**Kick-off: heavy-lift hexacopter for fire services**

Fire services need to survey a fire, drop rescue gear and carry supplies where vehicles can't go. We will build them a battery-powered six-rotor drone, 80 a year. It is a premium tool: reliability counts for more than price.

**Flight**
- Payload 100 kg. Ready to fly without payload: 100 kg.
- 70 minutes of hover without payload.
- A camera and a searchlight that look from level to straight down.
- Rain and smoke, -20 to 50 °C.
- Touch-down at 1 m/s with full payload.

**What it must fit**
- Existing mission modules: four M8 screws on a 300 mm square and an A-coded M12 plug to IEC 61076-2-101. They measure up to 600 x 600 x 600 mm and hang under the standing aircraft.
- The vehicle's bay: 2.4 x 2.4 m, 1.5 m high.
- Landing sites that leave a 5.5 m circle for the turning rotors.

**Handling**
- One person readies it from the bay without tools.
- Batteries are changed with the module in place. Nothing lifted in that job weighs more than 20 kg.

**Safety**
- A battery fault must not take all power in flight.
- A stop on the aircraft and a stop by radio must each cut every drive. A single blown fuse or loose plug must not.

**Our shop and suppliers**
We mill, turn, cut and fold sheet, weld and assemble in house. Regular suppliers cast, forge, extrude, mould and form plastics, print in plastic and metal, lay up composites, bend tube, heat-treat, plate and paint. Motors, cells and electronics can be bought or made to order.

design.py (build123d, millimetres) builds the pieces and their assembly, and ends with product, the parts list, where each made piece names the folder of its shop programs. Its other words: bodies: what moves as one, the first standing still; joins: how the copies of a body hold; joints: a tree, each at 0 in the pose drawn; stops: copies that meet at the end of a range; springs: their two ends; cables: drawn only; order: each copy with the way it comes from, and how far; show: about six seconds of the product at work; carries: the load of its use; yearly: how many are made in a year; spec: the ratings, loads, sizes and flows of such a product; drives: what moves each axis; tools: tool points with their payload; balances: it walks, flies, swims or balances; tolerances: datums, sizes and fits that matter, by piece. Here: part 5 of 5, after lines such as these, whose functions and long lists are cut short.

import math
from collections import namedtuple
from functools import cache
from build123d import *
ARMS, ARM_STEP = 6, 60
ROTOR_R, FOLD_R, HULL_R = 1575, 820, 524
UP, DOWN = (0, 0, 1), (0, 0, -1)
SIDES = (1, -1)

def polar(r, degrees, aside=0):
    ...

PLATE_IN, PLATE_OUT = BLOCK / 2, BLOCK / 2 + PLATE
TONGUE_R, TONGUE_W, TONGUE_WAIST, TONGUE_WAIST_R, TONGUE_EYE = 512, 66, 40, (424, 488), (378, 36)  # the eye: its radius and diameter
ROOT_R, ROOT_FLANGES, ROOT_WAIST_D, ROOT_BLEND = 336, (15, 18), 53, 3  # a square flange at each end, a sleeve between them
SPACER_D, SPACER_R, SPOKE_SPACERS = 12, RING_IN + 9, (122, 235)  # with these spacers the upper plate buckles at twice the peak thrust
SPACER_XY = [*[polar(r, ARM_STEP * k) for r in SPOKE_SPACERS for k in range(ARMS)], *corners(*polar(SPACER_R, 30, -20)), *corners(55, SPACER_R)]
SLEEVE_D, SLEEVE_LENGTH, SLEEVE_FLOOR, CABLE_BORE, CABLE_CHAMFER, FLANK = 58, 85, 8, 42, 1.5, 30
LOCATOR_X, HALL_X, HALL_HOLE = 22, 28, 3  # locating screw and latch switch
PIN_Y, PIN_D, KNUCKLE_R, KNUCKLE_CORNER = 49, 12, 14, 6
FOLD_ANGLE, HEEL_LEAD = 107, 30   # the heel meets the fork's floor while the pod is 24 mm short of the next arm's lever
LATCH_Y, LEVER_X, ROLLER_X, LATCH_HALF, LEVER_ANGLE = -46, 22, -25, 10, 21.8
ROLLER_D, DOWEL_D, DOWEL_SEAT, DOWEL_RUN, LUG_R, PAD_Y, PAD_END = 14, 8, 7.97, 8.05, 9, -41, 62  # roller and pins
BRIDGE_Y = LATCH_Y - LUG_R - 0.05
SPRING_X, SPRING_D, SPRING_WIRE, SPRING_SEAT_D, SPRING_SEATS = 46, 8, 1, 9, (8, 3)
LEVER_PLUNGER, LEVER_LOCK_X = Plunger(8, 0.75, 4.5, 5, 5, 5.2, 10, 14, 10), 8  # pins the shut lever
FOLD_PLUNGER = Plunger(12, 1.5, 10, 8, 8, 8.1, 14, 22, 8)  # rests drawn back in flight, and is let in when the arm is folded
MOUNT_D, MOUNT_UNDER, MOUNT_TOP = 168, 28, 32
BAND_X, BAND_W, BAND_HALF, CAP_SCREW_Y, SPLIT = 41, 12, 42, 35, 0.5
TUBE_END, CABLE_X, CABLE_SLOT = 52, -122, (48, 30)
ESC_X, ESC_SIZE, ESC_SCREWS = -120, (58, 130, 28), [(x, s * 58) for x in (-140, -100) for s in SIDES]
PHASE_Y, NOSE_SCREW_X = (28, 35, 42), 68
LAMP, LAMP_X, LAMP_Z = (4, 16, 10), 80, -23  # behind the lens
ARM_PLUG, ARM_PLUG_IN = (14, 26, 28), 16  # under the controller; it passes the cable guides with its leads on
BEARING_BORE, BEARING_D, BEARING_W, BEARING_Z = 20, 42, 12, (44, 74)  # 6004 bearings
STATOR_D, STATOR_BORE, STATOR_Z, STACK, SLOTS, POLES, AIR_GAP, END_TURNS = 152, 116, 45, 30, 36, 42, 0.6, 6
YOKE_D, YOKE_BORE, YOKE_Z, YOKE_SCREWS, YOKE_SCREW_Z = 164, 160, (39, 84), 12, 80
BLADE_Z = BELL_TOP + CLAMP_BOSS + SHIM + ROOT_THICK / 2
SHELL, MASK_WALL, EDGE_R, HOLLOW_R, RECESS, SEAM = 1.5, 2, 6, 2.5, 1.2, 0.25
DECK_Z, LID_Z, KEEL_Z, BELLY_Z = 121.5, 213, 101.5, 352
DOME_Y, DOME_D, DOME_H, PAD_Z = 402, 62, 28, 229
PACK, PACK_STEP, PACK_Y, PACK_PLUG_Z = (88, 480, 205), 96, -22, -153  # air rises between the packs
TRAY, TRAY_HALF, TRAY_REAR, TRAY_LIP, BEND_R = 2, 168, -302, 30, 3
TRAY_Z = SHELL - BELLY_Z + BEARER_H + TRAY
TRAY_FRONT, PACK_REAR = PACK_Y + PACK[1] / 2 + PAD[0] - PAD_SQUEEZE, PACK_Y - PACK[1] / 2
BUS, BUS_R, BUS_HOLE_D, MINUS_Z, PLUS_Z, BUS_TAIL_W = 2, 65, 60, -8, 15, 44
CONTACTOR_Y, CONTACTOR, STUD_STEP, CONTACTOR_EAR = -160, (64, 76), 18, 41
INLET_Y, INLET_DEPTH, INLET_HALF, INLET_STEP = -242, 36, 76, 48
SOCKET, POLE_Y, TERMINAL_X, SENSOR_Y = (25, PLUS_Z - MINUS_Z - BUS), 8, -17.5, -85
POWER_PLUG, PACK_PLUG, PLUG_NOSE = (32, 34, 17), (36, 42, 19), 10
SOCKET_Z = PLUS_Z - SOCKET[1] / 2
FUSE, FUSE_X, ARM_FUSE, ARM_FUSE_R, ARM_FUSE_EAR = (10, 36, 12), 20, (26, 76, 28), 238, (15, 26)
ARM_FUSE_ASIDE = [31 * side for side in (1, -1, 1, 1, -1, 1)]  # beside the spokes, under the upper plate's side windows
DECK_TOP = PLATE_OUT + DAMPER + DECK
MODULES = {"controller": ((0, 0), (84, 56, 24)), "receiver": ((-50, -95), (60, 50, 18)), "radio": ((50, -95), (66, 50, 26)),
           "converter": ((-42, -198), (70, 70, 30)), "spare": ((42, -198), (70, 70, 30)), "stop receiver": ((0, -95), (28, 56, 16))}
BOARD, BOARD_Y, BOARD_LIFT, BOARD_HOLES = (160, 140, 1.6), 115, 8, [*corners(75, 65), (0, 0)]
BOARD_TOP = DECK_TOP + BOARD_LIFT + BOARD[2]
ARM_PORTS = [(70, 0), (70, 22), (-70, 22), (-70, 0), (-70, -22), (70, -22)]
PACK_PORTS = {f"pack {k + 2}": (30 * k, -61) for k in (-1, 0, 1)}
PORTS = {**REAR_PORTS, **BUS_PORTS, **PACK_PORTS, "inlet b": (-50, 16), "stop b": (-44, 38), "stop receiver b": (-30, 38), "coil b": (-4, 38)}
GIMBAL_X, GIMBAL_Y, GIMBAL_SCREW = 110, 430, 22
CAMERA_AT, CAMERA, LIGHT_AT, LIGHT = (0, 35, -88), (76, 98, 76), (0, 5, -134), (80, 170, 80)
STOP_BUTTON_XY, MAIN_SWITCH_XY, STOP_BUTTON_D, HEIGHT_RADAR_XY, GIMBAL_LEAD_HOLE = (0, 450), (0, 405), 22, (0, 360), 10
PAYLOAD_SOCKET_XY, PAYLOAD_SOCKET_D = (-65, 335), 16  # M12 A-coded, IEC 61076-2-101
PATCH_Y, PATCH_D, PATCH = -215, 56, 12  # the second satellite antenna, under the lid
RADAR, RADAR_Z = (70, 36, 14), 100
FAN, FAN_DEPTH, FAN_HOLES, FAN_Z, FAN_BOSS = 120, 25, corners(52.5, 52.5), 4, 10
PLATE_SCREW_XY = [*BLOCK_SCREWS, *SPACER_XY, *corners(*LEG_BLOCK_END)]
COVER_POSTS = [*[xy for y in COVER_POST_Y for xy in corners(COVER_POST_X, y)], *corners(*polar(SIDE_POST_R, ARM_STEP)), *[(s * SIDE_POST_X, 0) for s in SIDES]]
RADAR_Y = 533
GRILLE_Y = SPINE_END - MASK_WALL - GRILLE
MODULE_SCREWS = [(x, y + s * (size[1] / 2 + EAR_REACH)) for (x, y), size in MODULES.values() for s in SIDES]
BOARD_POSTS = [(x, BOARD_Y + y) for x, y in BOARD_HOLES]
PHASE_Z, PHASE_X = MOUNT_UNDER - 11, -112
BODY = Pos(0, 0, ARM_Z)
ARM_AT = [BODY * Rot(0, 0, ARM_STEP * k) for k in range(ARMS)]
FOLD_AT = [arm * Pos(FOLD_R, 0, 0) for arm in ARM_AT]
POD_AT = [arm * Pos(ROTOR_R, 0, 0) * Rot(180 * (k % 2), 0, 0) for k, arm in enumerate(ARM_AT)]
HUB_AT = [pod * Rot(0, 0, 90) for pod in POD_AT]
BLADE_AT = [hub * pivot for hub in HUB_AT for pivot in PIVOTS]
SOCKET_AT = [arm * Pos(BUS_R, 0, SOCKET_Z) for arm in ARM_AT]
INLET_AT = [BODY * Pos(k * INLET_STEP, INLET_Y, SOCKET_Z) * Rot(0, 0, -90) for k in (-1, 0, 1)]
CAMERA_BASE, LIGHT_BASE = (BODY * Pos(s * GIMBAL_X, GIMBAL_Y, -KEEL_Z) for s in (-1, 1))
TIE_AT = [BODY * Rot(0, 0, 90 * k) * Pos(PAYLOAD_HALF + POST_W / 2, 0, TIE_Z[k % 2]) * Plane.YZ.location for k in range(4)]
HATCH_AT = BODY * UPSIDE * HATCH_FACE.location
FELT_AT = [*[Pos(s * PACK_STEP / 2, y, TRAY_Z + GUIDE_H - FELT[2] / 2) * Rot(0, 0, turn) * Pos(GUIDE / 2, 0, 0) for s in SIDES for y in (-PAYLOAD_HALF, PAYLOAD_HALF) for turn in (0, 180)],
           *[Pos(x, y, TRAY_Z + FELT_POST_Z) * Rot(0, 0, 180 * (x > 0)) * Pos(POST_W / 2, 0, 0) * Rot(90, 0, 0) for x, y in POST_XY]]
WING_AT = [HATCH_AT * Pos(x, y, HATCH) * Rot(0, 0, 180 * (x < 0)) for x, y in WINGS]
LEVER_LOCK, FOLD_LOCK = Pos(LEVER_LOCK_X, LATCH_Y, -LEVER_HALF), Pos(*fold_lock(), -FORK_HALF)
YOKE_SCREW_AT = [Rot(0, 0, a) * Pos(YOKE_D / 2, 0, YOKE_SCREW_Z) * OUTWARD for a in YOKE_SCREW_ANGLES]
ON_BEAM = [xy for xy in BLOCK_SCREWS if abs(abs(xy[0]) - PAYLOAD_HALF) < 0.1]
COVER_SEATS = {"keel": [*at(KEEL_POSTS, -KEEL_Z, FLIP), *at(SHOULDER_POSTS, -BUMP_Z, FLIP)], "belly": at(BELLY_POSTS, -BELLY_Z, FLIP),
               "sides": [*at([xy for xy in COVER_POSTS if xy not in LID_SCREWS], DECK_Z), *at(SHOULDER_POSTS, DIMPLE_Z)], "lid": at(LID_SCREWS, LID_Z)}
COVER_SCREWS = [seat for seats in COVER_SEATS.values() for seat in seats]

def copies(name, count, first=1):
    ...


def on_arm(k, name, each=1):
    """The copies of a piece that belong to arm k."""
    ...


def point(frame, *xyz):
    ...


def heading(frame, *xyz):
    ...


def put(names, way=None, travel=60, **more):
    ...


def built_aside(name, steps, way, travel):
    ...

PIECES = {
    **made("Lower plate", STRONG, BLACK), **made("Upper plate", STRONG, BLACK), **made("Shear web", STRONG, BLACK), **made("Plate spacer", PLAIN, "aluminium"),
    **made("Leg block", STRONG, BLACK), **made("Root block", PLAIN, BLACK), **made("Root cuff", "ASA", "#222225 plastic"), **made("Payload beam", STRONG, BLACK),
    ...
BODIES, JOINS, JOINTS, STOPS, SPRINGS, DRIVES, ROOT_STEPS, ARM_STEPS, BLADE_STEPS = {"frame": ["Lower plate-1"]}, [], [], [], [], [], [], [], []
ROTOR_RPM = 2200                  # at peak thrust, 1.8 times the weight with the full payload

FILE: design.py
for k, (arm_at, fold_at, pod_at) in enumerate(zip(ARM_AT, FOLD_AT, POD_AT)):
    n = k + 1
    arm, lever, rotor = f"arm {n}", f"lever {n}", f"rotor {n}"
    outward, inward, left, right = heading(arm_at, 1, 0, 0), heading(arm_at, -1, 0, 0), heading(arm_at, 0, 1, 0), heading(arm_at, 0, -1, 0)
    above, below = heading(pod_at, 0, 0, 1), heading(pod_at, 0, 0, -1)
    liners, pinch, locators, bushes = on_arm(k, "Fold crush sleeve", 2), on_arm(k, "Pinch screw", 4), on_arm(k, "Fold locating screw", 2), on_arm(k, "Fold bush", 2)
    outers, inners, dowels = on_arm(k, "Bearing outer ring", 2), on_arm(k, "Bearing inner ring", 2), on_arm(k, "Lever pin", 2)
    washers, seals, sleeves, pivots = on_arm(k, "Thrust washer", 4), on_arm(k, "Pivot seal", 4), on_arm(k, "Pivot sleeve", 2), on_arm(k, "Pivot screw", 2)
    guides, blade_bushes, shims, yoke_screws = on_arm(k, "Cable guide", 2), on_arm(k, "Blade bush", 2), on_arm(k, "Pivot shim", 2), on_arm(k, "Yoke screw", YOKE_SCREWS)
    lever_lock, fold_lock_unit = ([f"{name} plunger {part}-{n}" for part in ("body", "pin")] for name in ("Lever", "Fold"))
    blades = on_arm(k // 2, "Lower propeller blade" if k % 2 else "Upper propeller blade", 2)
    fixed, moving, inner_tube, outer_tube, carrier, shaft, yoke, bell, roller, catch = (f"{name}-{n}" for name in (
        "Fixed hinge half", "Moving hinge half", "Inner tube", "Outer tube", "Stator carrier", "Motor shaft", "Rotor yoke", "Rotor bell", "Latch roller", "Latch catch"))

    BODIES[arm] = [moving, outer_tube, carrier, liners[1], locators[1], guides[1], *pinch[2:], *bushes, *outers, *on_arm(k, "Cap screw", 4), *on_arm(k, "Controller screw", 4), *on_arm(k, "Motor screw", 4),
                   *[f"{name}-{n}" for name in ("Latch spring", "Pod crush sleeve", "Motor mount", "Clamp cap", "Pod locating screw", "Pod fairing", "Fairing screw", "Motor controller",
                                                "Motor stator", "Motor winding", "Outer spacer", "Bearing circlip", "Bearing cover", "Pod grommet", "Arm plug", "Pod lens", "Arm light")]]
    BODIES[lever] = [f"Latch lever-{n}", roller, *dowels, lever_lock[0]]
    BODIES[f"lever plunger {n}"], BODIES[f"fold plunger {n}"] = lever_lock[1:], fold_lock_unit[1:]
    BODIES[rotor] = [shaft, yoke, bell, *inners, *washers, *seals, *sleeves, *shims, *pivots, *yoke_screws, *on_arm(k, "Hub screw", 4),
                     *[f"{name}-{n}" for name in ("Inner spacer", "Shaft retainer", "Shaft screw", "Motor magnets", "Lower blade clamp", "Upper blade clamp")]]
    JOINS += [[inner_tube, f"Root block-{n}", "glue"], [f"Root crush sleeve-{n}", inner_tube, "glue"], [inner_tube, f"Root cuff-{n}", "glue"], [liners[0], inner_tube, "glue"], [liners[1], outer_tube, "glue"],
              [f"Pod crush sleeve-{n}", outer_tube, "glue"], [fixed, inner_tube, "clamp"], [moving, outer_tube, "clamp"], [f"Clamp cap-{n}", outer_tube, "clamp"],
              [f"Tube bush-{n}", f"Root block-{n}", "press"], [f"Latch switch-{n}", fixed, "glue"], [f"Pin circlip-{n}", f"Fold pin-{n}", "snap"], [f"Bearing circlip-{n}", carrier, "snap"],
              [guides[0], fixed, "press"], [guides[1], moving, "press"], [f"Bearing cover-{n}", carrier, "press"], [f"Pod grommet-{n}", f"Motor mount-{n}", "press"],
              *[[bush, moving, "press"] for bush in bushes], *[[dowel, f"Latch lever-{n}", "press"] for dowel in dowels],
              *[[seat, carrier, "press"] for seat in outers], *[[seat, shaft, "press"] for seat in inners],  # K7 and k5 seats drawn at their nominal sizes
              [f"Motor stator-{n}", carrier, "glue"], [f"Motor magnets-{n}", yoke, "glue"], [yoke, bell, "press"], [f"Pod lens-{n}", f"Pod fairing-{n}", "glue"], [f"Arm light-{n}", f"Pod lens-{n}", "glue"],
              *[[dowel, f"Root block-{n}", "press"] for face in (0, ARMS) for dowel in on_arm(k + face, "Root dowel", 2)]]

    # An arm folds, in any order, with its lever's plunger pulled, the lever pressed and its blades turned in along it. The other plunger, let in from its rest, then holds it folded.
    unlocked = {f"lever plunger {n}": LEVER_PLUNGER.stroke}
    stowed = {**unlocked, f"latch {n}": LEVER_ANGLE, f"blade {n}a": 90, f"blade {n}b": -90}
    JOINTS += [{"name": f"fold {n}", "type": "hinge", "on": "frame", "moves": arm, "at": point(fold_at, 0, PIN_Y, 0), "axis": UP, "range": [0, FOLD_ANGLE], "after": stowed, "holds_by": [roller, catch]},
               {"name": f"latch {n}", "type": "hinge", "on": arm, "moves": lever, "at": point(fold_at, LEVER_X, LATCH_Y, 0), "axis": UP, "range": [0, LEVER_ANGLE], "after": unlocked},
               {"name": f"lever plunger {n}", "type": "slide", "on": lever, "moves": f"lever plunger {n}", "at": point(fold_at * LEVER_LOCK, 0, 0, 0), "axis": DOWN,
                "range": [0, LEVER_PLUNGER.stroke], "holds_by": lever_lock},
               {"name": f"fold plunger {n}", "type": "slide", "on": "frame", "moves": f"fold plunger {n}", "at": point(fold_at * FOLD_LOCK, 0, 0, 0), "axis": UP,
                "range": [0, FOLD_PLUNGER.stroke], "after": {**stowed, f"fold {n}": FOLD_ANGLE}, "holds_by": fold_lock_unit},
               {"name": rotor, "type": "hinge", "on": arm, "moves": rotor, "at": point(pod_at, 0, 0, BEARING_Z[1]), "axis": above}]
    STOPS += [*[{"joint": f"fold {n}", "at": end, "between": [moving, fixed]} for end in (0, FOLD_ANGLE)],
              *[{"joint": f"latch {n}", "at": end, "between": [f"Latch lever-{n}", moving]} for end in (0, LEVER_ANGLE)]]
    SPRINGS.append({"copy": f"Latch spring-{n}", "from": [arm, point(fold_at, SPRING_X, PAD_Y + SPRING_SEATS[0], 0)], "to": [lever, point(fold_at, SPRING_X, BRIDGE_Y - SPRING_SEATS[1], 0)]})
    DRIVES.append({"joint": rotor, "by": [f"Motor stator-{n}", f"Motor magnets-{n}"], "rated": 24, "peak": 44, "speed": 6 * ROTOR_RPM})
    for j, letter in enumerate("ab"):
        name = f"blade {n}{letter}"
        BODIES[name] = [blades[j], blade_bushes[j]]
        JOINS.append([blade_bushes[j], blades[j], "glue"])
        JOINTS.append({"name": name, "type": "hinge", "on": rotor, "moves": name, "at": point(BLADE_AT[2 * k + j], 0, 0, BLADE_Z), "axis": above, "range": [-90, 90], "holds_by": [seals[2 * j], blade_bushes[j]]})
        STOPS += [{"joint": name, "at": end, "between": [blades[j], f"Lower blade clamp-{n}"]} for end in (-90, 90)]

    ROOT_STEPS += built_aside(f"root {n}", [put(inner_tube), put(f"Root crush sleeve-{n}", inward, 200), put(f"Root block-{n}", inward, 200), put(f"Root locating screw-{n}", left, 30),
                                           put(f"Root cuff-{n}", outward, 320), put(liners[0], outward, 100), put(f"Tube bush-{n}", inward, 20)], UP, 100)
    motor = [put(carrier), put([outers[1], inners[1]], below, 80), put([f"Outer spacer-{n}", f"Inner spacer-{n}"], below, 80), put([outers[0], inners[0]], below), put(f"Bearing circlip-{n}", below),
             put(shaft, above, 80), put(f"Shaft retainer-{n}", below), put(f"Shaft screw-{n}", below), put(f"Bearing cover-{n}", below), put([f"Motor stator-{n}", f"Motor winding-{n}"], above, 100),
             *built_aside(f"bell {n}", [put(yoke), put(bell, above), *[put(screw, heading(HUB_AT[k] * seat, 0, 0, 1), 20) for screw, seat in zip(yoke_screws, YOKE_SCREW_AT)],
                                        put(f"Motor magnets-{n}", below)], above, 100),
             put(f"Lower blade clamp-{n}", above), put(on_arm(k, "Hub screw", 4), above)]
    pod = [put(f"Motor mount-{n}"), *built_aside(f"motor {n}", motor, above, 60), put(on_arm(k, "Motor screw", 4), below)]
    outer_arm = [put(outer_tube), put(liners[1], inward, 100), put(f"Pod crush sleeve-{n}", outward, 130),
                 *built_aside(f"moving half {n}", [put(moving), put(guides[1], outward, 100), put(bushes[0], UP), put(bushes[1], DOWN)], inward, 100), put([*pinch[2:], locators[1]], UP),
                 *built_aside(f"pod {n}", pod, above, 60), put(f"Clamp cap-{n}", below), put([*on_arm(k, "Cap screw", 4), f"Pod locating screw-{n}"], below),
                 put(f"Pod grommet-{n}", above)]
    # The loom is drawn out through the hung arm by its plug, which goes into the controller before that is set down.
    pod_fittings = [*built_aside(f"controller {n}", [put(f"Motor controller-{n}"), put(f"Arm plug-{n}", below)], above, 120),
                    *built_aside(f"fairing {n}", [put(f"Pod fairing-{n}"), *built_aside(f"light {n}", [put(f"Pod lens-{n}"), put(f"Arm light-{n}", inward, 20)], outward, 20)], below, 100),
                    put([*on_arm(k, "Controller screw", 4), f"Fairing screw-{n}"], below, 100)]
    ARM_STEPS += [*built_aside(f"fixed half {n}", [put(fixed), put(guides[0], inward, 100)], outward, 100), put([*pinch[:2], locators[0]], UP),
                  put(catch, right, 30), put(f"Catch shim-{n}", right, 30), put(on_arm(k, "Catch screw", 2), outward), put(f"Latch switch-{n}", right),
                  *built_aside(arm, outer_arm, outward, 100), put(f"Fold pin-{n}", UP, 100), put(f"Pin circlip-{n}", DOWN), put(f"Latch spring-{n}", right),
                  *built_aside(lever, [put(f"Latch lever-{n}"), put(roller, left), put(dowels[1], UP)], right, 60), put(dowels[0], UP), put(lever_lock, DOWN), put(fold_lock_unit, DOWN), *pod_fittings]
    BLADE_STEPS += [put(sleeves, above), put(seals[0::2], above), put(washers[0::2], above),
                    *[step for j in (0, 1) for step in built_aside(f"blade {n}{'ab'[j]}", [put(blades[j]), put(blade_bushes[j], above)], above, 60)],
                    put(seals[1::2], above), put(washers[1::2], above), put(shims, above), put(f"Upper blade clamp-{n}", above), put(pivots, above, 80)]

for name, base, head in (("Camera", CAMERA_BASE, CAMERA_AT), ("Searchlight", LIGHT_BASE, LIGHT_AT)):
    body, joint = name.lower(), f"{name.lower()} tilt"
    BODIES[body] = [f"{name} head-1"]
    JOINTS.append({"name": joint, "type": "hinge", "on": "frame", "moves": body, "at": point(base, *head), "axis": [1, 0, 0], "range": [-90, 30]})
    DRIVES.append({"joint": joint, "by": [f"{name} gimbal-1", f"{name} head-1"], "rated": 0.2, "peak": 0.5, "speed": 60})

# The hatch hangs on two studs and four cams grip behind the belly's wall; with the cams turned it comes off in the hand.
HATCH_OUT, HATCH_IN = heading(HATCH_AT, 0, 0, 1), heading(HATCH_AT, 0, 0, -1)
BODIES["hatch"] = ["Battery hatch-1", *copies("Hatch stud", 2), *copies("Hatch latch barrel", 4), *copies("Hatch latch nut", 4)]
JOINTS.append({"name": "hatch", "type": "slide", "on": "frame", "moves": "hatch", "at": point(HATCH_AT, 0, 0, 0), "axis": HATCH_OUT, "range": [0, 40], "comes_out": True,
               "after": {f"hatch latch {n}": 90 for n in range(1, 5)}, "holds_by": ["Hatch latch cam-1", "Belly housing-1"]})
for n, wing_at in enumerate(WING_AT, 1):
    name = f"hatch latch {n}"
    BODIES[name] = [f"Hatch latch knob-{n}", f"Hatch latch cam-{n}"]
    JOINTS.append({"name": name, "type": "hinge", "on": "hatch", "moves": name, "at": point(wing_at, 0, 0, 0), "axis": HATCH_OUT, "range": [0, 90], "holds_by": [f"Hatch latch barrel-{n}", f"Hatch latch knob-{n}"]})

for k in range(4):
    frame, tube = f"Landing frame-{k % 2 + 1}", f"Cross tube-{k // 2 + 1}"
    JOINS += [[f"Leg cap-{k + 1}", frame, "clamp"], [f"Tee half-{2 * k + 1}", frame, "clamp"], [f"Tee half-{2 * k + 1}", tube, "clamp"]]
DECK_SCREWS, PLATE_SCREWS = len(MODULE_SCREWS) + len(BOARD_POSTS), len(PLATE_SCREW_XY)
JOINS += [*[[plug, socket, "press"] for plug, socket in zip([*copies("Power plug", ARMS), *copies("Arm plug", ARMS), *copies("Pack plug", 6)],
                                                            [*copies("Power socket", ARMS), *copies("Motor controller", ARMS), *copies("Inlet socket", 3), *copies("Battery pack", 3)])],
          *[[plug, f"Landing frame-{k // 2 + 1}", "press"] for k, plug in enumerate(copies("Leg plug", 4))],
          *[[bush, f"Payload beam-{1 + (x < 0)}", "press"] for bush, (x, _) in zip(copies("Beam bush", 8), 2 * ON_BEAM)],
          *[[f"{name}-{n}", base.format(n), how] for n in (1, 2) for name, base, how in (("Terminal cap", "Terminal nut-{}", "press"), ("Pack guide", "Battery tray-1", "glue"))],
          *[[buffer, f"Post tie-{2 + k // 3 * 2}", "glue"] for k, buffer in enumerate(copies("Pack buffer", 6))], *[[pad, "Battery tray-1", "glue"] for pad in copies("Pack pad", 3)],
          *[[felt, f"Pack guide-{k // 4 + 1}" if k < 8 else f"Payload post-{k - 7}", "glue"] for k, felt in enumerate(copies("Pack felt", len(FELT_AT)))], ["Heading antenna-1", "Spine lid-1", "glue"],
          ["Nose filter-1", "Nose-1", "glue"], ["Tail filter-1", "Tail grille-1", "glue"], ["Belly filter-1", "Belly housing-1", "glue"], ["Lid seal-1", "Right shell-1", "glue"], ["Lid seal-2", "Left shell-1", "glue"],
          *[[seal, "Lower shell-1", "glue"] for seal in (*copies("Side seal", 4), *copies("End seal", 4))], *[[post, f"Tray bearer-{k // 2 + 1}", "press"] for k, post in enumerate(copies("Belly standoff", 4))],
          ["Side strip-1", "Right shell-1", "glue"], ["Side strip-2", "Left shell-1", "glue"], ["Tail frame-1", "Tail grille-1", "glue"], ["Current sensor-1", "Plus busbar-1", "glue"],
          *[[f"Tube collar-{n}", f"Cross tube-{n}", "clamp"] for n in (1, 2)], *[[fuse, "Inlet busbar-1", "solder"] for fuse in copies("Lead fuse", 2)],
          *[[patch, "Spine lid-1", "glue"] for patch in copies("Vent membrane", 6)], *[[stud, "Battery hatch-1", "glue"] for stud in copies("Hatch stud", 2)],
          *[[insert, "Tail grille-1", "press"] for insert in copies("Fan insert", 4)],  # melted in
          *[[nut, sheet, "press"] for name, count, sheet in (("Clinch nut", 2, "Battery tray-1"), ("Lug nut", 4, "Upper plate-1"), ("Fuse nut", 2 * ARMS, "Lower plate-1"),
                                                         ("Deck nut", DECK_SCREWS, "Avionics deck-1")) for nut in copies(name, count)]]


def screwed_on(cover, way):
    first, count = COVER_SCREWS.index(COVER_SEATS[cover][0]) + 1, len(COVER_SEATS[cover])
    return [put(copies(name, count, first), way) for name in ("Cover washer", "Cover screw")]


def beam_steps(k):
    ends, posts = [n for n, (x, _) in enumerate(ON_BEAM, 1) if x * SIDES[k] > 0], (k + 1, k + 3)
    steps = [put(f"Payload beam-{k + 1}"), put([f"Payload post-{n}" for n in posts], DOWN), put([f"Post nut-{n}" for n in posts], UP),
             put([f"Beam bush-{n}" for n in ends], UP), put([f"Beam bush-{n + len(ON_BEAM)}" for n in ends], DOWN), put([f"Beam sleeve-{n}" for n in ends], DOWN)]
    return built_aside(f"beam {k + 1}", steps, DOWN, 60)


AHEAD, AFT = (0, 1, 0), (0, -1, 0)
ORDER = [
    put("Lower plate-1"), put([*copies("Fuse nut", 2 * ARMS), *copies("Keel standoff", 4), *copies("Bump standoff", 2)], DOWN), put(copies("Keel nut", 6), UP),
    *ROOT_STEPS, put([*copies("Plate spacer", len(SPACER_XY)), *copies("Shear web", ARMS), *copies("Leg block", 4)], UP, 100), put(copies("Lower plate screw", PLATE_SCREWS - len(ON_BEAM)), DOWN),
    put(copies("Root dowel", 2 * ARMS), DOWN), put(copies("Arm fuse", ARMS), UP, 100), put(copies("Fuse screw", 2 * ARMS), UP, 100),
    *[step for k in range(2) for step in beam_steps(k)],
    put(copies("Beam washer", 4), DOWN), put(copies("Beam screw", 4), DOWN),
    *[step for k, tie in enumerate(TIE_AT) for step in (put(f"Post tie-{k + 1}", DOWN, 300), put(copies("Tie screw", 4, 4 * k + 1), heading(tie, 0, 0, 1), 20))], put(copies("Pack buffer", 6), DOWN),
    put("Contactor-1", UP, 100), put(copies("Contactor screw", 2), UP, 100), put(copies("Contactor nut", 2), DOWN, 20),
    *built_aside("distribution unit", [put("Minus busbar-1"), put(copies("Insulator", 3), DOWN), put(copies("Insulator screw", 3), UP), put([*copies("Power socket", ARMS), *copies("Inlet socket", 3)], UP), put(copies("Minus screw", 9), DOWN),
                                       put(["Plus busbar-1", "Inlet busbar-1"], UP), put(["Current sensor-1", *copies("Lead fuse", 2), *copies("Plus screw", 9)], UP)], UP, 100),
    put(copies("Insulator screw", 3, 4), DOWN), put(copies("Terminal nut", 2), UP), put(copies("Terminal cap", 2), UP),
    *[put(plug, path=[[15 * v for v in heading(socket, 1, 0, 0)], [0, 0, 80]]) for plug, socket in zip([*copies("Power plug", ARMS), *copies("Pack plug", 3)], [*SOCKET_AT, *INLET_AT])],
    *built_aside("top", [put("Upper plate-1"), put(copies("Lug nut", 4), DOWN), put([*copies("Deck damper", 4), *copies("Shell standoff", len(COVER_POSTS)), *copies("Shoulder standoff", 2)], UP),
                         put(copies("Frame nut", len(COVER_POSTS) + 6), DOWN)], UP, 60),
    put(copies("Upper plate screw", PLATE_SCREWS), UP), put(copies("Root dowel", 2 * ARMS, 2 * ARMS + 1), UP), put(copies("Leg saddle", 4), DOWN), put(copies("Saddle screw", 8), UP, 100), *ARM_STEPS,
    *built_aside("deck", [put("Avionics deck-1"), put(copies("Deck nut", DECK_SCREWS), DOWN),
                          put(["Flight controller-1", "RTK receiver-1", "Radio link-1", "Stop receiver-1", *copies("Converter", 2), *copies("Board standoff", len(BOARD_POSTS))], UP),
                          put("Hub board-1", UP), put(copies("Module screw", DECK_SCREWS), UP)], UP, 120), put(copies("Deck screw", 4), UP, 100),
    *built_aside("keel", [put("Lower shell-1"), put(["Stop button-1", "Main switch-1", "Payload socket-1"], DOWN), put([*copies("Button nut", 2), "Socket nut-1"], UP, 120),
                          put("Height radar-1", UP, 120), put(copies("Fitting screw", 2, 5), DOWN), put(copies("Radar nut", 2), UP, 120), put([*copies("Side seal", 4), *copies("End seal", 4)], UP),
                          put("Plug rack-1", UP, 120), put(copies("Rack screw", 2), DOWN), put(copies("Rack nut", 2), UP, 120),
                          put(["Camera gimbal-1", "Camera head-1"], DOWN, 100), put(["Searchlight gimbal-1", "Searchlight head-1"], DOWN, 100), put(copies("Keel standoff", 4, 5), UP, 120)], DOWN, 400),
    *screwed_on("keel", DOWN), put(copies("Gimbal screw", 4), UP, 120),
    *[step for k, s in enumerate(SIDES) for step in built_aside(f"leg {k + 1}", [put(f"Landing frame-{k + 1}"), put(f"Leg plug-{2 * k + 1}", (0, -s, 0), 20), put(f"Leg plug-{2 * k + 2}", (0, s, 0), 20)], DOWN, 100)],
    put(copies("Leg cap", 4), DOWN), put(copies("Leg cross bolt", 4), DOWN), put(copies("Leg screw", 16), DOWN),
    *[step for k in range(2) for step in built_aside(f"cross tube {k + 1}", [put(f"Cross tube-{k + 1}"), put(f"Tube collar-{k + 1}", (1, 0, 0), 620),
                                                                             put(copies("Collar nut", 2, 2 * k + 1), AHEAD), put(copies("Collar screw", 2, 2 * k + 1), AFT)], DOWN, 60)],
    put(copies("Tee half", 8)[0::2], UP, 40), put(copies("Tee half", 8)[1::2], DOWN), put(copies("Tee nut", 16), DOWN), put(copies("Tee screw", 16), UP, 40),
    *built_aside("tray", [put("Battery tray-1"), put(copies("Clinch nut", 2), DOWN), put([*copies("Pack guide", 2), *copies("Pack pad", 3)], UP)], DOWN, 60),
    *[step for k in range(2) for step in built_aside(f"bearer {k + 1}", [put(f"Tray bearer-{k + 1}"), put(copies("Belly standoff", 2, 2 * k + 1), UP)], DOWN, 60)], put(copies("Tray nut", 4), DOWN),
    *[put(copies("Pack felt", len(FELT_AT))[k], heading(felt, 1, 0, 0), 20) for k, felt in enumerate(FELT_AT)],
    *[put(pack, AFT, 800) for pack in copies("Battery pack", 3)], put("Pack stop-1", AFT), put(copies("Thumb screw", 2), UP, 30), put(copies("Pack plug", 3, 4), AFT),
    *built_aside("belly", [put("Belly housing-1"), put("Belly filter-1", UP, 300), put("Battery hatch-1", HATCH_OUT), put([*copies("Hatch stud", 2), *copies("Hatch latch barrel", 4), *copies("Hatch latch knob", 4)], HATCH_OUT),
                           put(copies("Hatch latch nut", 4), HATCH_IN, 300), put(copies("Hatch latch cam", 4), HATCH_IN, 300)], DOWN, 300), *screwed_on("belly", DOWN),
    put(["Right shell-1", "Left shell-1"], UP, 200), put([*copies("Side strip", 2), *copies("Lid seal", 2), *copies("Lid standoff", 4)], UP), *screwed_on("sides", UP),
    *built_aside("nose", [put("Nose-1"), put(["Obstacle radar-1", "Nose filter-1"], AFT), put(copies("Radar screw", 2), AFT)], AHEAD, 80),
    *built_aside("tail", [put("Tail grille-1"), put("Tail frame-1", AFT), put([*copies("Fan insert", 4), "Tail filter-1"], AHEAD), put("Cooling fan-1", AHEAD), put(copies("Fan screw", 4), AHEAD)], AFT, 80),
    put(copies("Fitting screw", 4), UP, 150),
    *built_aside("lid", [put("Spine lid-1"), put("GNSS antenna-1", UP), put(["Antenna nut-1", "Heading antenna-1", *copies("Vent membrane", 6)], DOWN, 120)], UP, 120), *screwed_on("lid", UP), *BLADE_STEPS,
]


def lead(d, colour, *stops):
    """A cable along straight runs between (body, point) stops, bent at each to three and a half diameters."""
    places, through = [Vector(p) for _, p in stops], []
    ways = [(b - a).normalized() for a, b in zip(places, places[1:])]
    for k, (body, _) in enumerate(stops):
        before, after = ways[max(k - 1, 0)], ways[min(k, len(ways) - 1)]
        reach = 3.5 * d * math.tan(math.radians(before.get_angle(after)) / 2)
        ends = [(places[k] - before * reach, before), (places[k] + after * reach, after)] if reach > 0.2 else [(places[k], after)]
        through += [[body, [round(v, 2) for v in place], [round(v, 4) for v in way]] for place, way in ends]
    return {"d": d, "finish": f"{colour} rubber", "through": through}


def run(*points, body="frame", frame=BODY):
    return [(body, point(frame, *p)) for p in points]


def port(xy, rise):
    """Up from a plug on the hub board."""
    return [(xy[0], BOARD_Y + xy[1], BOARD_TOP), (xy[0], BOARD_Y + xy[1], BOARD_TOP + rise)]


def module_top(name, dx=0, dy=0, rise=22):
    (x, y), size = MODULES[name]
    return [(x + dx, y + dy, DECK_TOP + size[2] + rise), (x + dx, y + dy, DECK_TOP + size[2])]


def gimbal_lead(side, aside):
    """Down before the frame and through the keel."""
    x, y = side * GIMBAL_X, GIMBAL_Y + aside
    return [(side * 50, 405 + aside, BOARD_TOP + 30), (side * 50, 405 + aside, -58), (x - side * 30, y, -76), (x, y, -76), (x, y, -KEEL_Z)]

# Supply rails
#   66.6 V pack rail: three packs in parallel, 390 A in hover at 215 kg, 1,070 A for seconds; each pack by two 35 mm2 leads to the inlet and minus busbars. Their plugs, behind the hatch, isolate it.
#     With one pack out the other two plugs carry 195 A, and 535 A at peak. A short circuit draws up to 10 kA; every fuse on this rail and the next breaks 20 kA.
#   66.6 V drive rail: inlet busbar -> contactor -> current sensor -> plus busbar; each motor controller by its socket, a 125 A fuse, two 16 mm2 leads and a plug in its underside, 65 A, 180 A peak.
#   12 V: converters A and B, each behind a 5 A fuse on the inlet busbar; the main switch turns both on and off.
#   12 V flight rail, 1.5 A: from A or B through diodes; a fuse each for radio, satellite receiver and stop loop A.
#   12 V accessory rail, 6.4 A: from B alone; a fuse each for stop loop B, camera, searchlight, both radars, current sensor, fan and payload socket (2 A, CAN and a release line).
#   5 V, twice: one regulator on the flight rail, one on B, each to its own inlet of the flight controller; the first also feeds the latch switches.
# Each motor has three 10 mm2 phase leads from its controller, which is sensorless and takes its throttle by a PWM line of its own, with CAN as the spare. There are no brakes.
# Each controller feeds the light in its pod: red to port, green to starboard, with white flashes. They burn whenever the drive rail is live, and blink while a latch is open.
# Each latch switch has a lead to the hub board, which tells the flight controller when all six are shut. The tilt motors are driven inside their gimbals.
# Each pack reports its cells, temperature, charge and trips by CAN, through its plug and a lead to the hub board. The flight controller arms only with all three, and lands if one drops out.
# The contactor is open unless its coil is fed. Two stop loops feed it side by side, each by its own fuse, NC contact of the stop button, channel of the stop receiver, diode, transistor and plugs.
# The button, the radio stop, the flight controller and the main switch each break both loops, which cuts all six drives; the next packs then meet an open contactor and its precharge.
# A blown fuse or loose plug breaks one loop only, so the aircraft flies on and every stop still works. The flight controller reads both loops and the auxiliary contact, and arms only if they agree.
# Heading comes from the two satellite antennas, and from the compass in the dome, 450 mm from the busbars.
# Grey, yellow, blue and 12 V leads have several cores, with their returns; their small plugs, the arms' braided sleeves and all cable ties are left out
POWER_D, PACK_LEAD_D, PHASE_D, CAN_D, THIN_D = 8.5, 11, 5, 4, 2.5
COIL_FROM, COIL_STEP, COIL_END, COIL_R, COIL_QUARTERS, LEAD_APART = 112, 26, 42, 20, 17, 7
FAN_Y, FUSE_Z, SPACER_PASS, POD_RUN_Z, LAMP_RUN = FAN_BOSS + FAN_DEPTH / 2 - GRILLE_Y, ARM_FUSE[2] - 8 - PLATE_IN, 13, -10, (-BAND_HALF - 5, 21)
CABLES = []
for k, (arm_at, fold_at, pod_at) in enumerate(zip(ARM_AT, FOLD_AT, POD_AT)):
    arm, turn = f"arm {k + 1}", -1 if k % 2 else 1

    def through_arm(s):
        """The leads cross the fold one above the other. A heat-set spiral in the outer tube pays out the 92 mm that it takes, of 140, and draws them back."""
        y, z = s * LEAD_APART, s * (LEAD_APART + 2)
        coil = [(COIL_FROM + COIL_STEP * j, *polar(COIL_R, 90 * (s + j))) for j in range(COIL_QUARTERS + 1)]
        return [*run((ROOT_R, y, 0), (TONGUE_R, y, 0), frame=arm_at), *run((-SLEEVE_LENGTH, 0, z), frame=fold_at),
                *run((COIL_FROM - COIL_STEP, 0, z), *coil, (coil[-1][0] + COIL_END, -y, turn * POD_RUN_Z), body=arm, frame=fold_at),
                *run((CABLE_X, -turn * y, POD_RUN_Z), (CABLE_X, -turn * y, MOUNT_TOP + ARM_PLUG_IN - ARM_PLUG[2]), body=arm, frame=pod_at)]

    plug_end, fuse_in, fuse_out, aside = BUS_R + POWER_PLUG[0], ARM_FUSE_R - ARM_FUSE[1] / 2, ARM_FUSE_R + ARM_FUSE[1] / 2, ARM_FUSE_ASIDE[k]
    CABLES += [lead(POWER_D, "red", *run((plug_end, POLE_Y, SOCKET_Z), (plug_end + 6, POLE_Y, SOCKET_Z), (SPOKE_SPACERS[0], SPACER_PASS, SOCKET_Z),
                                         (SPOKE_SPACERS[0] + 20, SPACER_PASS, 0), (fuse_in - 16, aside, FUSE_Z), (fuse_in, aside, FUSE_Z), frame=arm_at)),
               lead(POWER_D, "red", *run((fuse_out, aside, FUSE_Z), (fuse_out + 15, aside, FUSE_Z), (ROOT_R - 15, LEAD_APART, 0), frame=arm_at), *through_arm(1)),
               lead(POWER_D, "black", *run((plug_end, -POLE_Y, SOCKET_Z), (plug_end + 6, -POLE_Y, SOCKET_Z), *[(r, -SPACER_PASS, 10) for r in (*SPOKE_SPACERS, fuse_out)], frame=arm_at), *through_arm(-1)),
               lead(THIN_D, "white", *run((ESC_X, LAMP_RUN[0], MOUNT_TOP), (ESC_X, *LAMP_RUN), (BAND_X + BAND_W, *LAMP_RUN), (LAMP_X - 6, -22, 0), (LAMP_X - 6, -22, LAMP_Z), (LAMP_X - LAMP[0] / 2, -LAMP[1] / 2, LAMP_Z), body=arm, frame=pod_at))]
    CABLES += [lead(PHASE_D, "orange", *run((PHASE_X, y, PHASE_Z), (-math.sqrt(71 ** 2 - y ** 2), y, PHASE_Z), (-math.sqrt(71 ** 2 - y ** 2), y, STATOR_Z - END_TURNS), body=arm, frame=pod_at)) for y in PHASE_Y]
    side = math.copysign(1, ARM_PORTS[k][0])
    drop = {0: (185, 85), 1: (175, 175), 5: (175, -175)}[k if side > 0 else (3 - k) % ARMS]
    down = lambda dx, dy: [*port((ARM_PORTS[k][0], ARM_PORTS[k][1] + dy), 26), (side * (drop[0] + dx), drop[1] + dy, BOARD_TOP + 26), (side * (drop[0] + dx), drop[1] + dy, 16)]
    CABLES.append(lead(CAN_D, "grey", *run(*down(0, 0)), *run((285, 0, 18), (ROOT_R - 20, 0, 9), frame=arm_at), *through_arm(0)))
    CABLES.append(lead(THIN_D, "grey", *run(*down(6, 5)), *run((285, -20, 20), (ROOT_R, -16, 4), (FOLD_R - 80, -16, 4), frame=arm_at), *run((-HALL_X, -12, 0), (-HALL_X, -FLANK, 0), frame=fold_at)))
for k, name in zip((-1, 0, 1), PACK_PORTS):
    def pack_lead(aside):
        top, foot = k * INLET_STEP + aside, k * PACK_STEP + aside
        return [(foot, PACK_REAR - PACK_PLUG[0], PACK_PLUG_Z), (foot, -345, PACK_PLUG_Z), (top, -322, SOCKET_Z), (top, INLET_Y - PACK_PLUG[0], SOCKET_Z)]

    CABLES += [*[lead(PACK_LEAD_D, colour, *run(*pack_lead(s * (POLE_Y + 2)))) for s, colour in zip(SIDES, ("red", "black"))],
               lead(CAN_D, "grey", *run(*pack_lead(0)[:3], (k * INLET_STEP, -300, BOARD_TOP + 76), *port(PORTS[name], 76)[::-1]))]
for name, inlet, s in (("converter", "inlet a", -1), ("spare", "inlet b", 1)):
    (x, y), size = MODULES[name]
    for colour, across, z in (("red", s * FUSE_X, PLUS_Z + BUS + FUSE[2] / 2), ("black", s * (FUSE_X + 8), MINUS_Z + BUS / 2)):
        CABLES.append(lead(THIN_D, colour, *run((across, INLET_Y, z), (across, -275, z), (across, -275, DECK_TOP + 15), (across, y - size[1] / 2, DECK_TOP + 15))))
    CABLES += [lead(CAN_D, "red", *run(*port(PORTS[inlet], 48), *module_top(name, 0, 20, 28))),
               lead(THIN_D, "yellow", *run((3 * s, MAIN_SWITCH_XY[1], 30 - KEEL_Z), (3 * s, MAIN_SWITCH_XY[1], BOARD_TOP + 64), *module_top(name, -s * 20, 20, 44)))]
CABLES += [
    *[lead(CAN_D, "grey", *run(*port(PORTS[name], 36), *module_top("controller", dx, 15))) for name, dx in (("controller a", 14), ("controller b", 24), ("sensor bus", 34))],
    *[lead(THIN_D, "red", *run(*port(PORTS[name], 40), *module_top(name, 0, 0, 52 - MODULES[name][1][2]))) for name in ("receiver", "radio")],
    *[lead(THIN_D, "grey", *run(*module_top(name, -s * 18, 14)[::-1], *module_top("controller", s * 32, -18))) for name, s in (("receiver", -1), ("radio", 1))],
    lead(THIN_D, "black", *run((-2, DOME_Y, PAD_Z - 12), (-2, DOME_Y, 150), *module_top("receiver", -18, 10, 70))),
    lead(THIN_D, "grey", *run((2, DOME_Y, PAD_Z - 12), (2, DOME_Y, 150), *module_top("controller", -20, 15, 64))),
    lead(THIN_D, "black", *run((0, PATCH_Y, LID_Z - SHELL - PATCH), (0, PATCH_Y, 150), *module_top("receiver", -18, -10, 60))),
    *[lead(THIN_D, colour, *run(*port((x, PORTS["fan"][1]), 56), (x, -460, BOARD_TOP + 56), (x, FAN_Y, FAN_Z + FAN / 2 + 30), (x, FAN_Y, FAN_Z + FAN / 2)))
      for colour, x in (("red", PORTS["fan"][0] - THIN_D / 2), ("black", PORTS["fan"][0] + THIN_D / 2))],
    *[cable for loop, s in zip("ab", SIDES) for cable in (
        lead(THIN_D, "yellow", *run(*port(PORTS[f"coil {loop}"], 30), (-72, 16 + 4 * s, BOARD_TOP + 30), (-72, 16 + 4 * s, 26), (2 * s - 20, -70, 28), (-26, CONTACTOR_Y + 22 + 5 * s, 28), (-26, CONTACTOR_Y + 22 + 5 * s, PLUS_Z))),
        lead(THIN_D, "yellow", *run(*port(PORTS[f"stop {loop}"], 44), (-4 * s, STOP_BUTTON_XY[1], BOARD_TOP + 44), (-4 * s, STOP_BUTTON_XY[1], 34 - KEEL_Z))),
        lead(THIN_D, "red", *run(*port(PORTS[f"stop receiver {loop}"], 40), *module_top("stop receiver", -6 * s, 0, 36))))],
    lead(THIN_D, "grey", *run(*port(PORTS["sensor"], 34), (72, 20, BOARD_TOP + 34), (72, 20, 26), (0, -50, PLUS_Z + BUS + 6), (0, SENSOR_Y + 11, PLUS_Z + BUS + 6))),
    lead(CAN_D, "grey", *run(*port(PORTS["obstacle"], 38), (PORTS["obstacle"][0], RADAR_Y - RADAR[2], RADAR_Z))),
    lead(CAN_D, "grey", *run(*port(PORTS["height"], 30), (0, 310, BOARD_TOP + 30), (0, 310, -50), (*HEIGHT_RADAR_XY, -60), (*HEIGHT_RADAR_XY, SHELL + RADAR[2] - KEEL_Z))),
    lead(CAN_D, "grey", *run(*port(PORTS["payload"], 36), (*PAYLOAD_SOCKET_XY, BOARD_TOP + 36), (*PAYLOAD_SOCKET_XY, 19 - KEEL_Z))),
    lead(CAN_D, "grey", *run(*port(PORTS["camera"], 30), *gimbal_lead(-1, 2.3))), lead(CAN_D, "grey", *run(*port(PORTS["light"], 30), *gimbal_lead(1, 0))),
    lead(CAN_D, "blue", *run(*module_top("radio", 20, 0, 54)[::-1], (-50, 300, BOARD_TOP + 70), *gimbal_lead(-1, -2.3))),
]


def all_arms(joint, value):
    return {joint.format(n): value for n in range(1, ARMS + 1)}


product = {
    "name": "Firefighting hexacopter drone",
    "yearly": 80,
    "pieces": PIECES, "bodies": BODIES, "joins": JOINS, "joints": JOINTS, "stops": STOPS, "springs": SPRINGS, "drives": DRIVES, "cables": CABLES, "order": ORDER,
    "balances": True,
    "tolerances": {"together": [[plate, "Root block"] for plate in ("Lower plate", "Upper plate")]},
    "tools": [{"on": "Battery tray-1", "at": point(BODY, 0, 0, TRAY_Z - TRAY), "payload_kg": 100}],  # the load hangs on the four M8 in the posts' ends, round this point
    "carries": [{"on": copies("Payload post", 4), "newtons": 981}],
    "show": [{"move": {**all_arms("rotor {}", 720), "camera tilt": -60, "searchlight tilt": -45}, "seconds": 1.5, "steady": True},
             {"move": {**all_arms("rotor {}", 1440), "camera tilt": 0, "searchlight tilt": 0}, "seconds": 1.5, "steady": True},
             {"move": {**all_arms("blade {}a", 90), **all_arms("blade {}b", -90), **all_arms("lever plunger {}", LEVER_PLUNGER.stroke)}, "seconds": 0.8},
             {"move": all_arms("latch {}", LEVER_ANGLE), "seconds": 0.4},
             {"move": all_arms("fold {}", FOLD_ANGLE), "seconds": 2},
             {"move": all_arms("fold plunger {}", FOLD_PLUNGER.stroke), "seconds": 0.3}],
    # rotors, wiring and legs are sized for the 215 kg that it has with the full payload
    "spec": {"grams": 100000, "volts": 66.6, "watts": 9300, "run_hours": 1.17, "rpm": ROTOR_RPM, "use": "outdoor", "celsius": [-20, 50]},
}
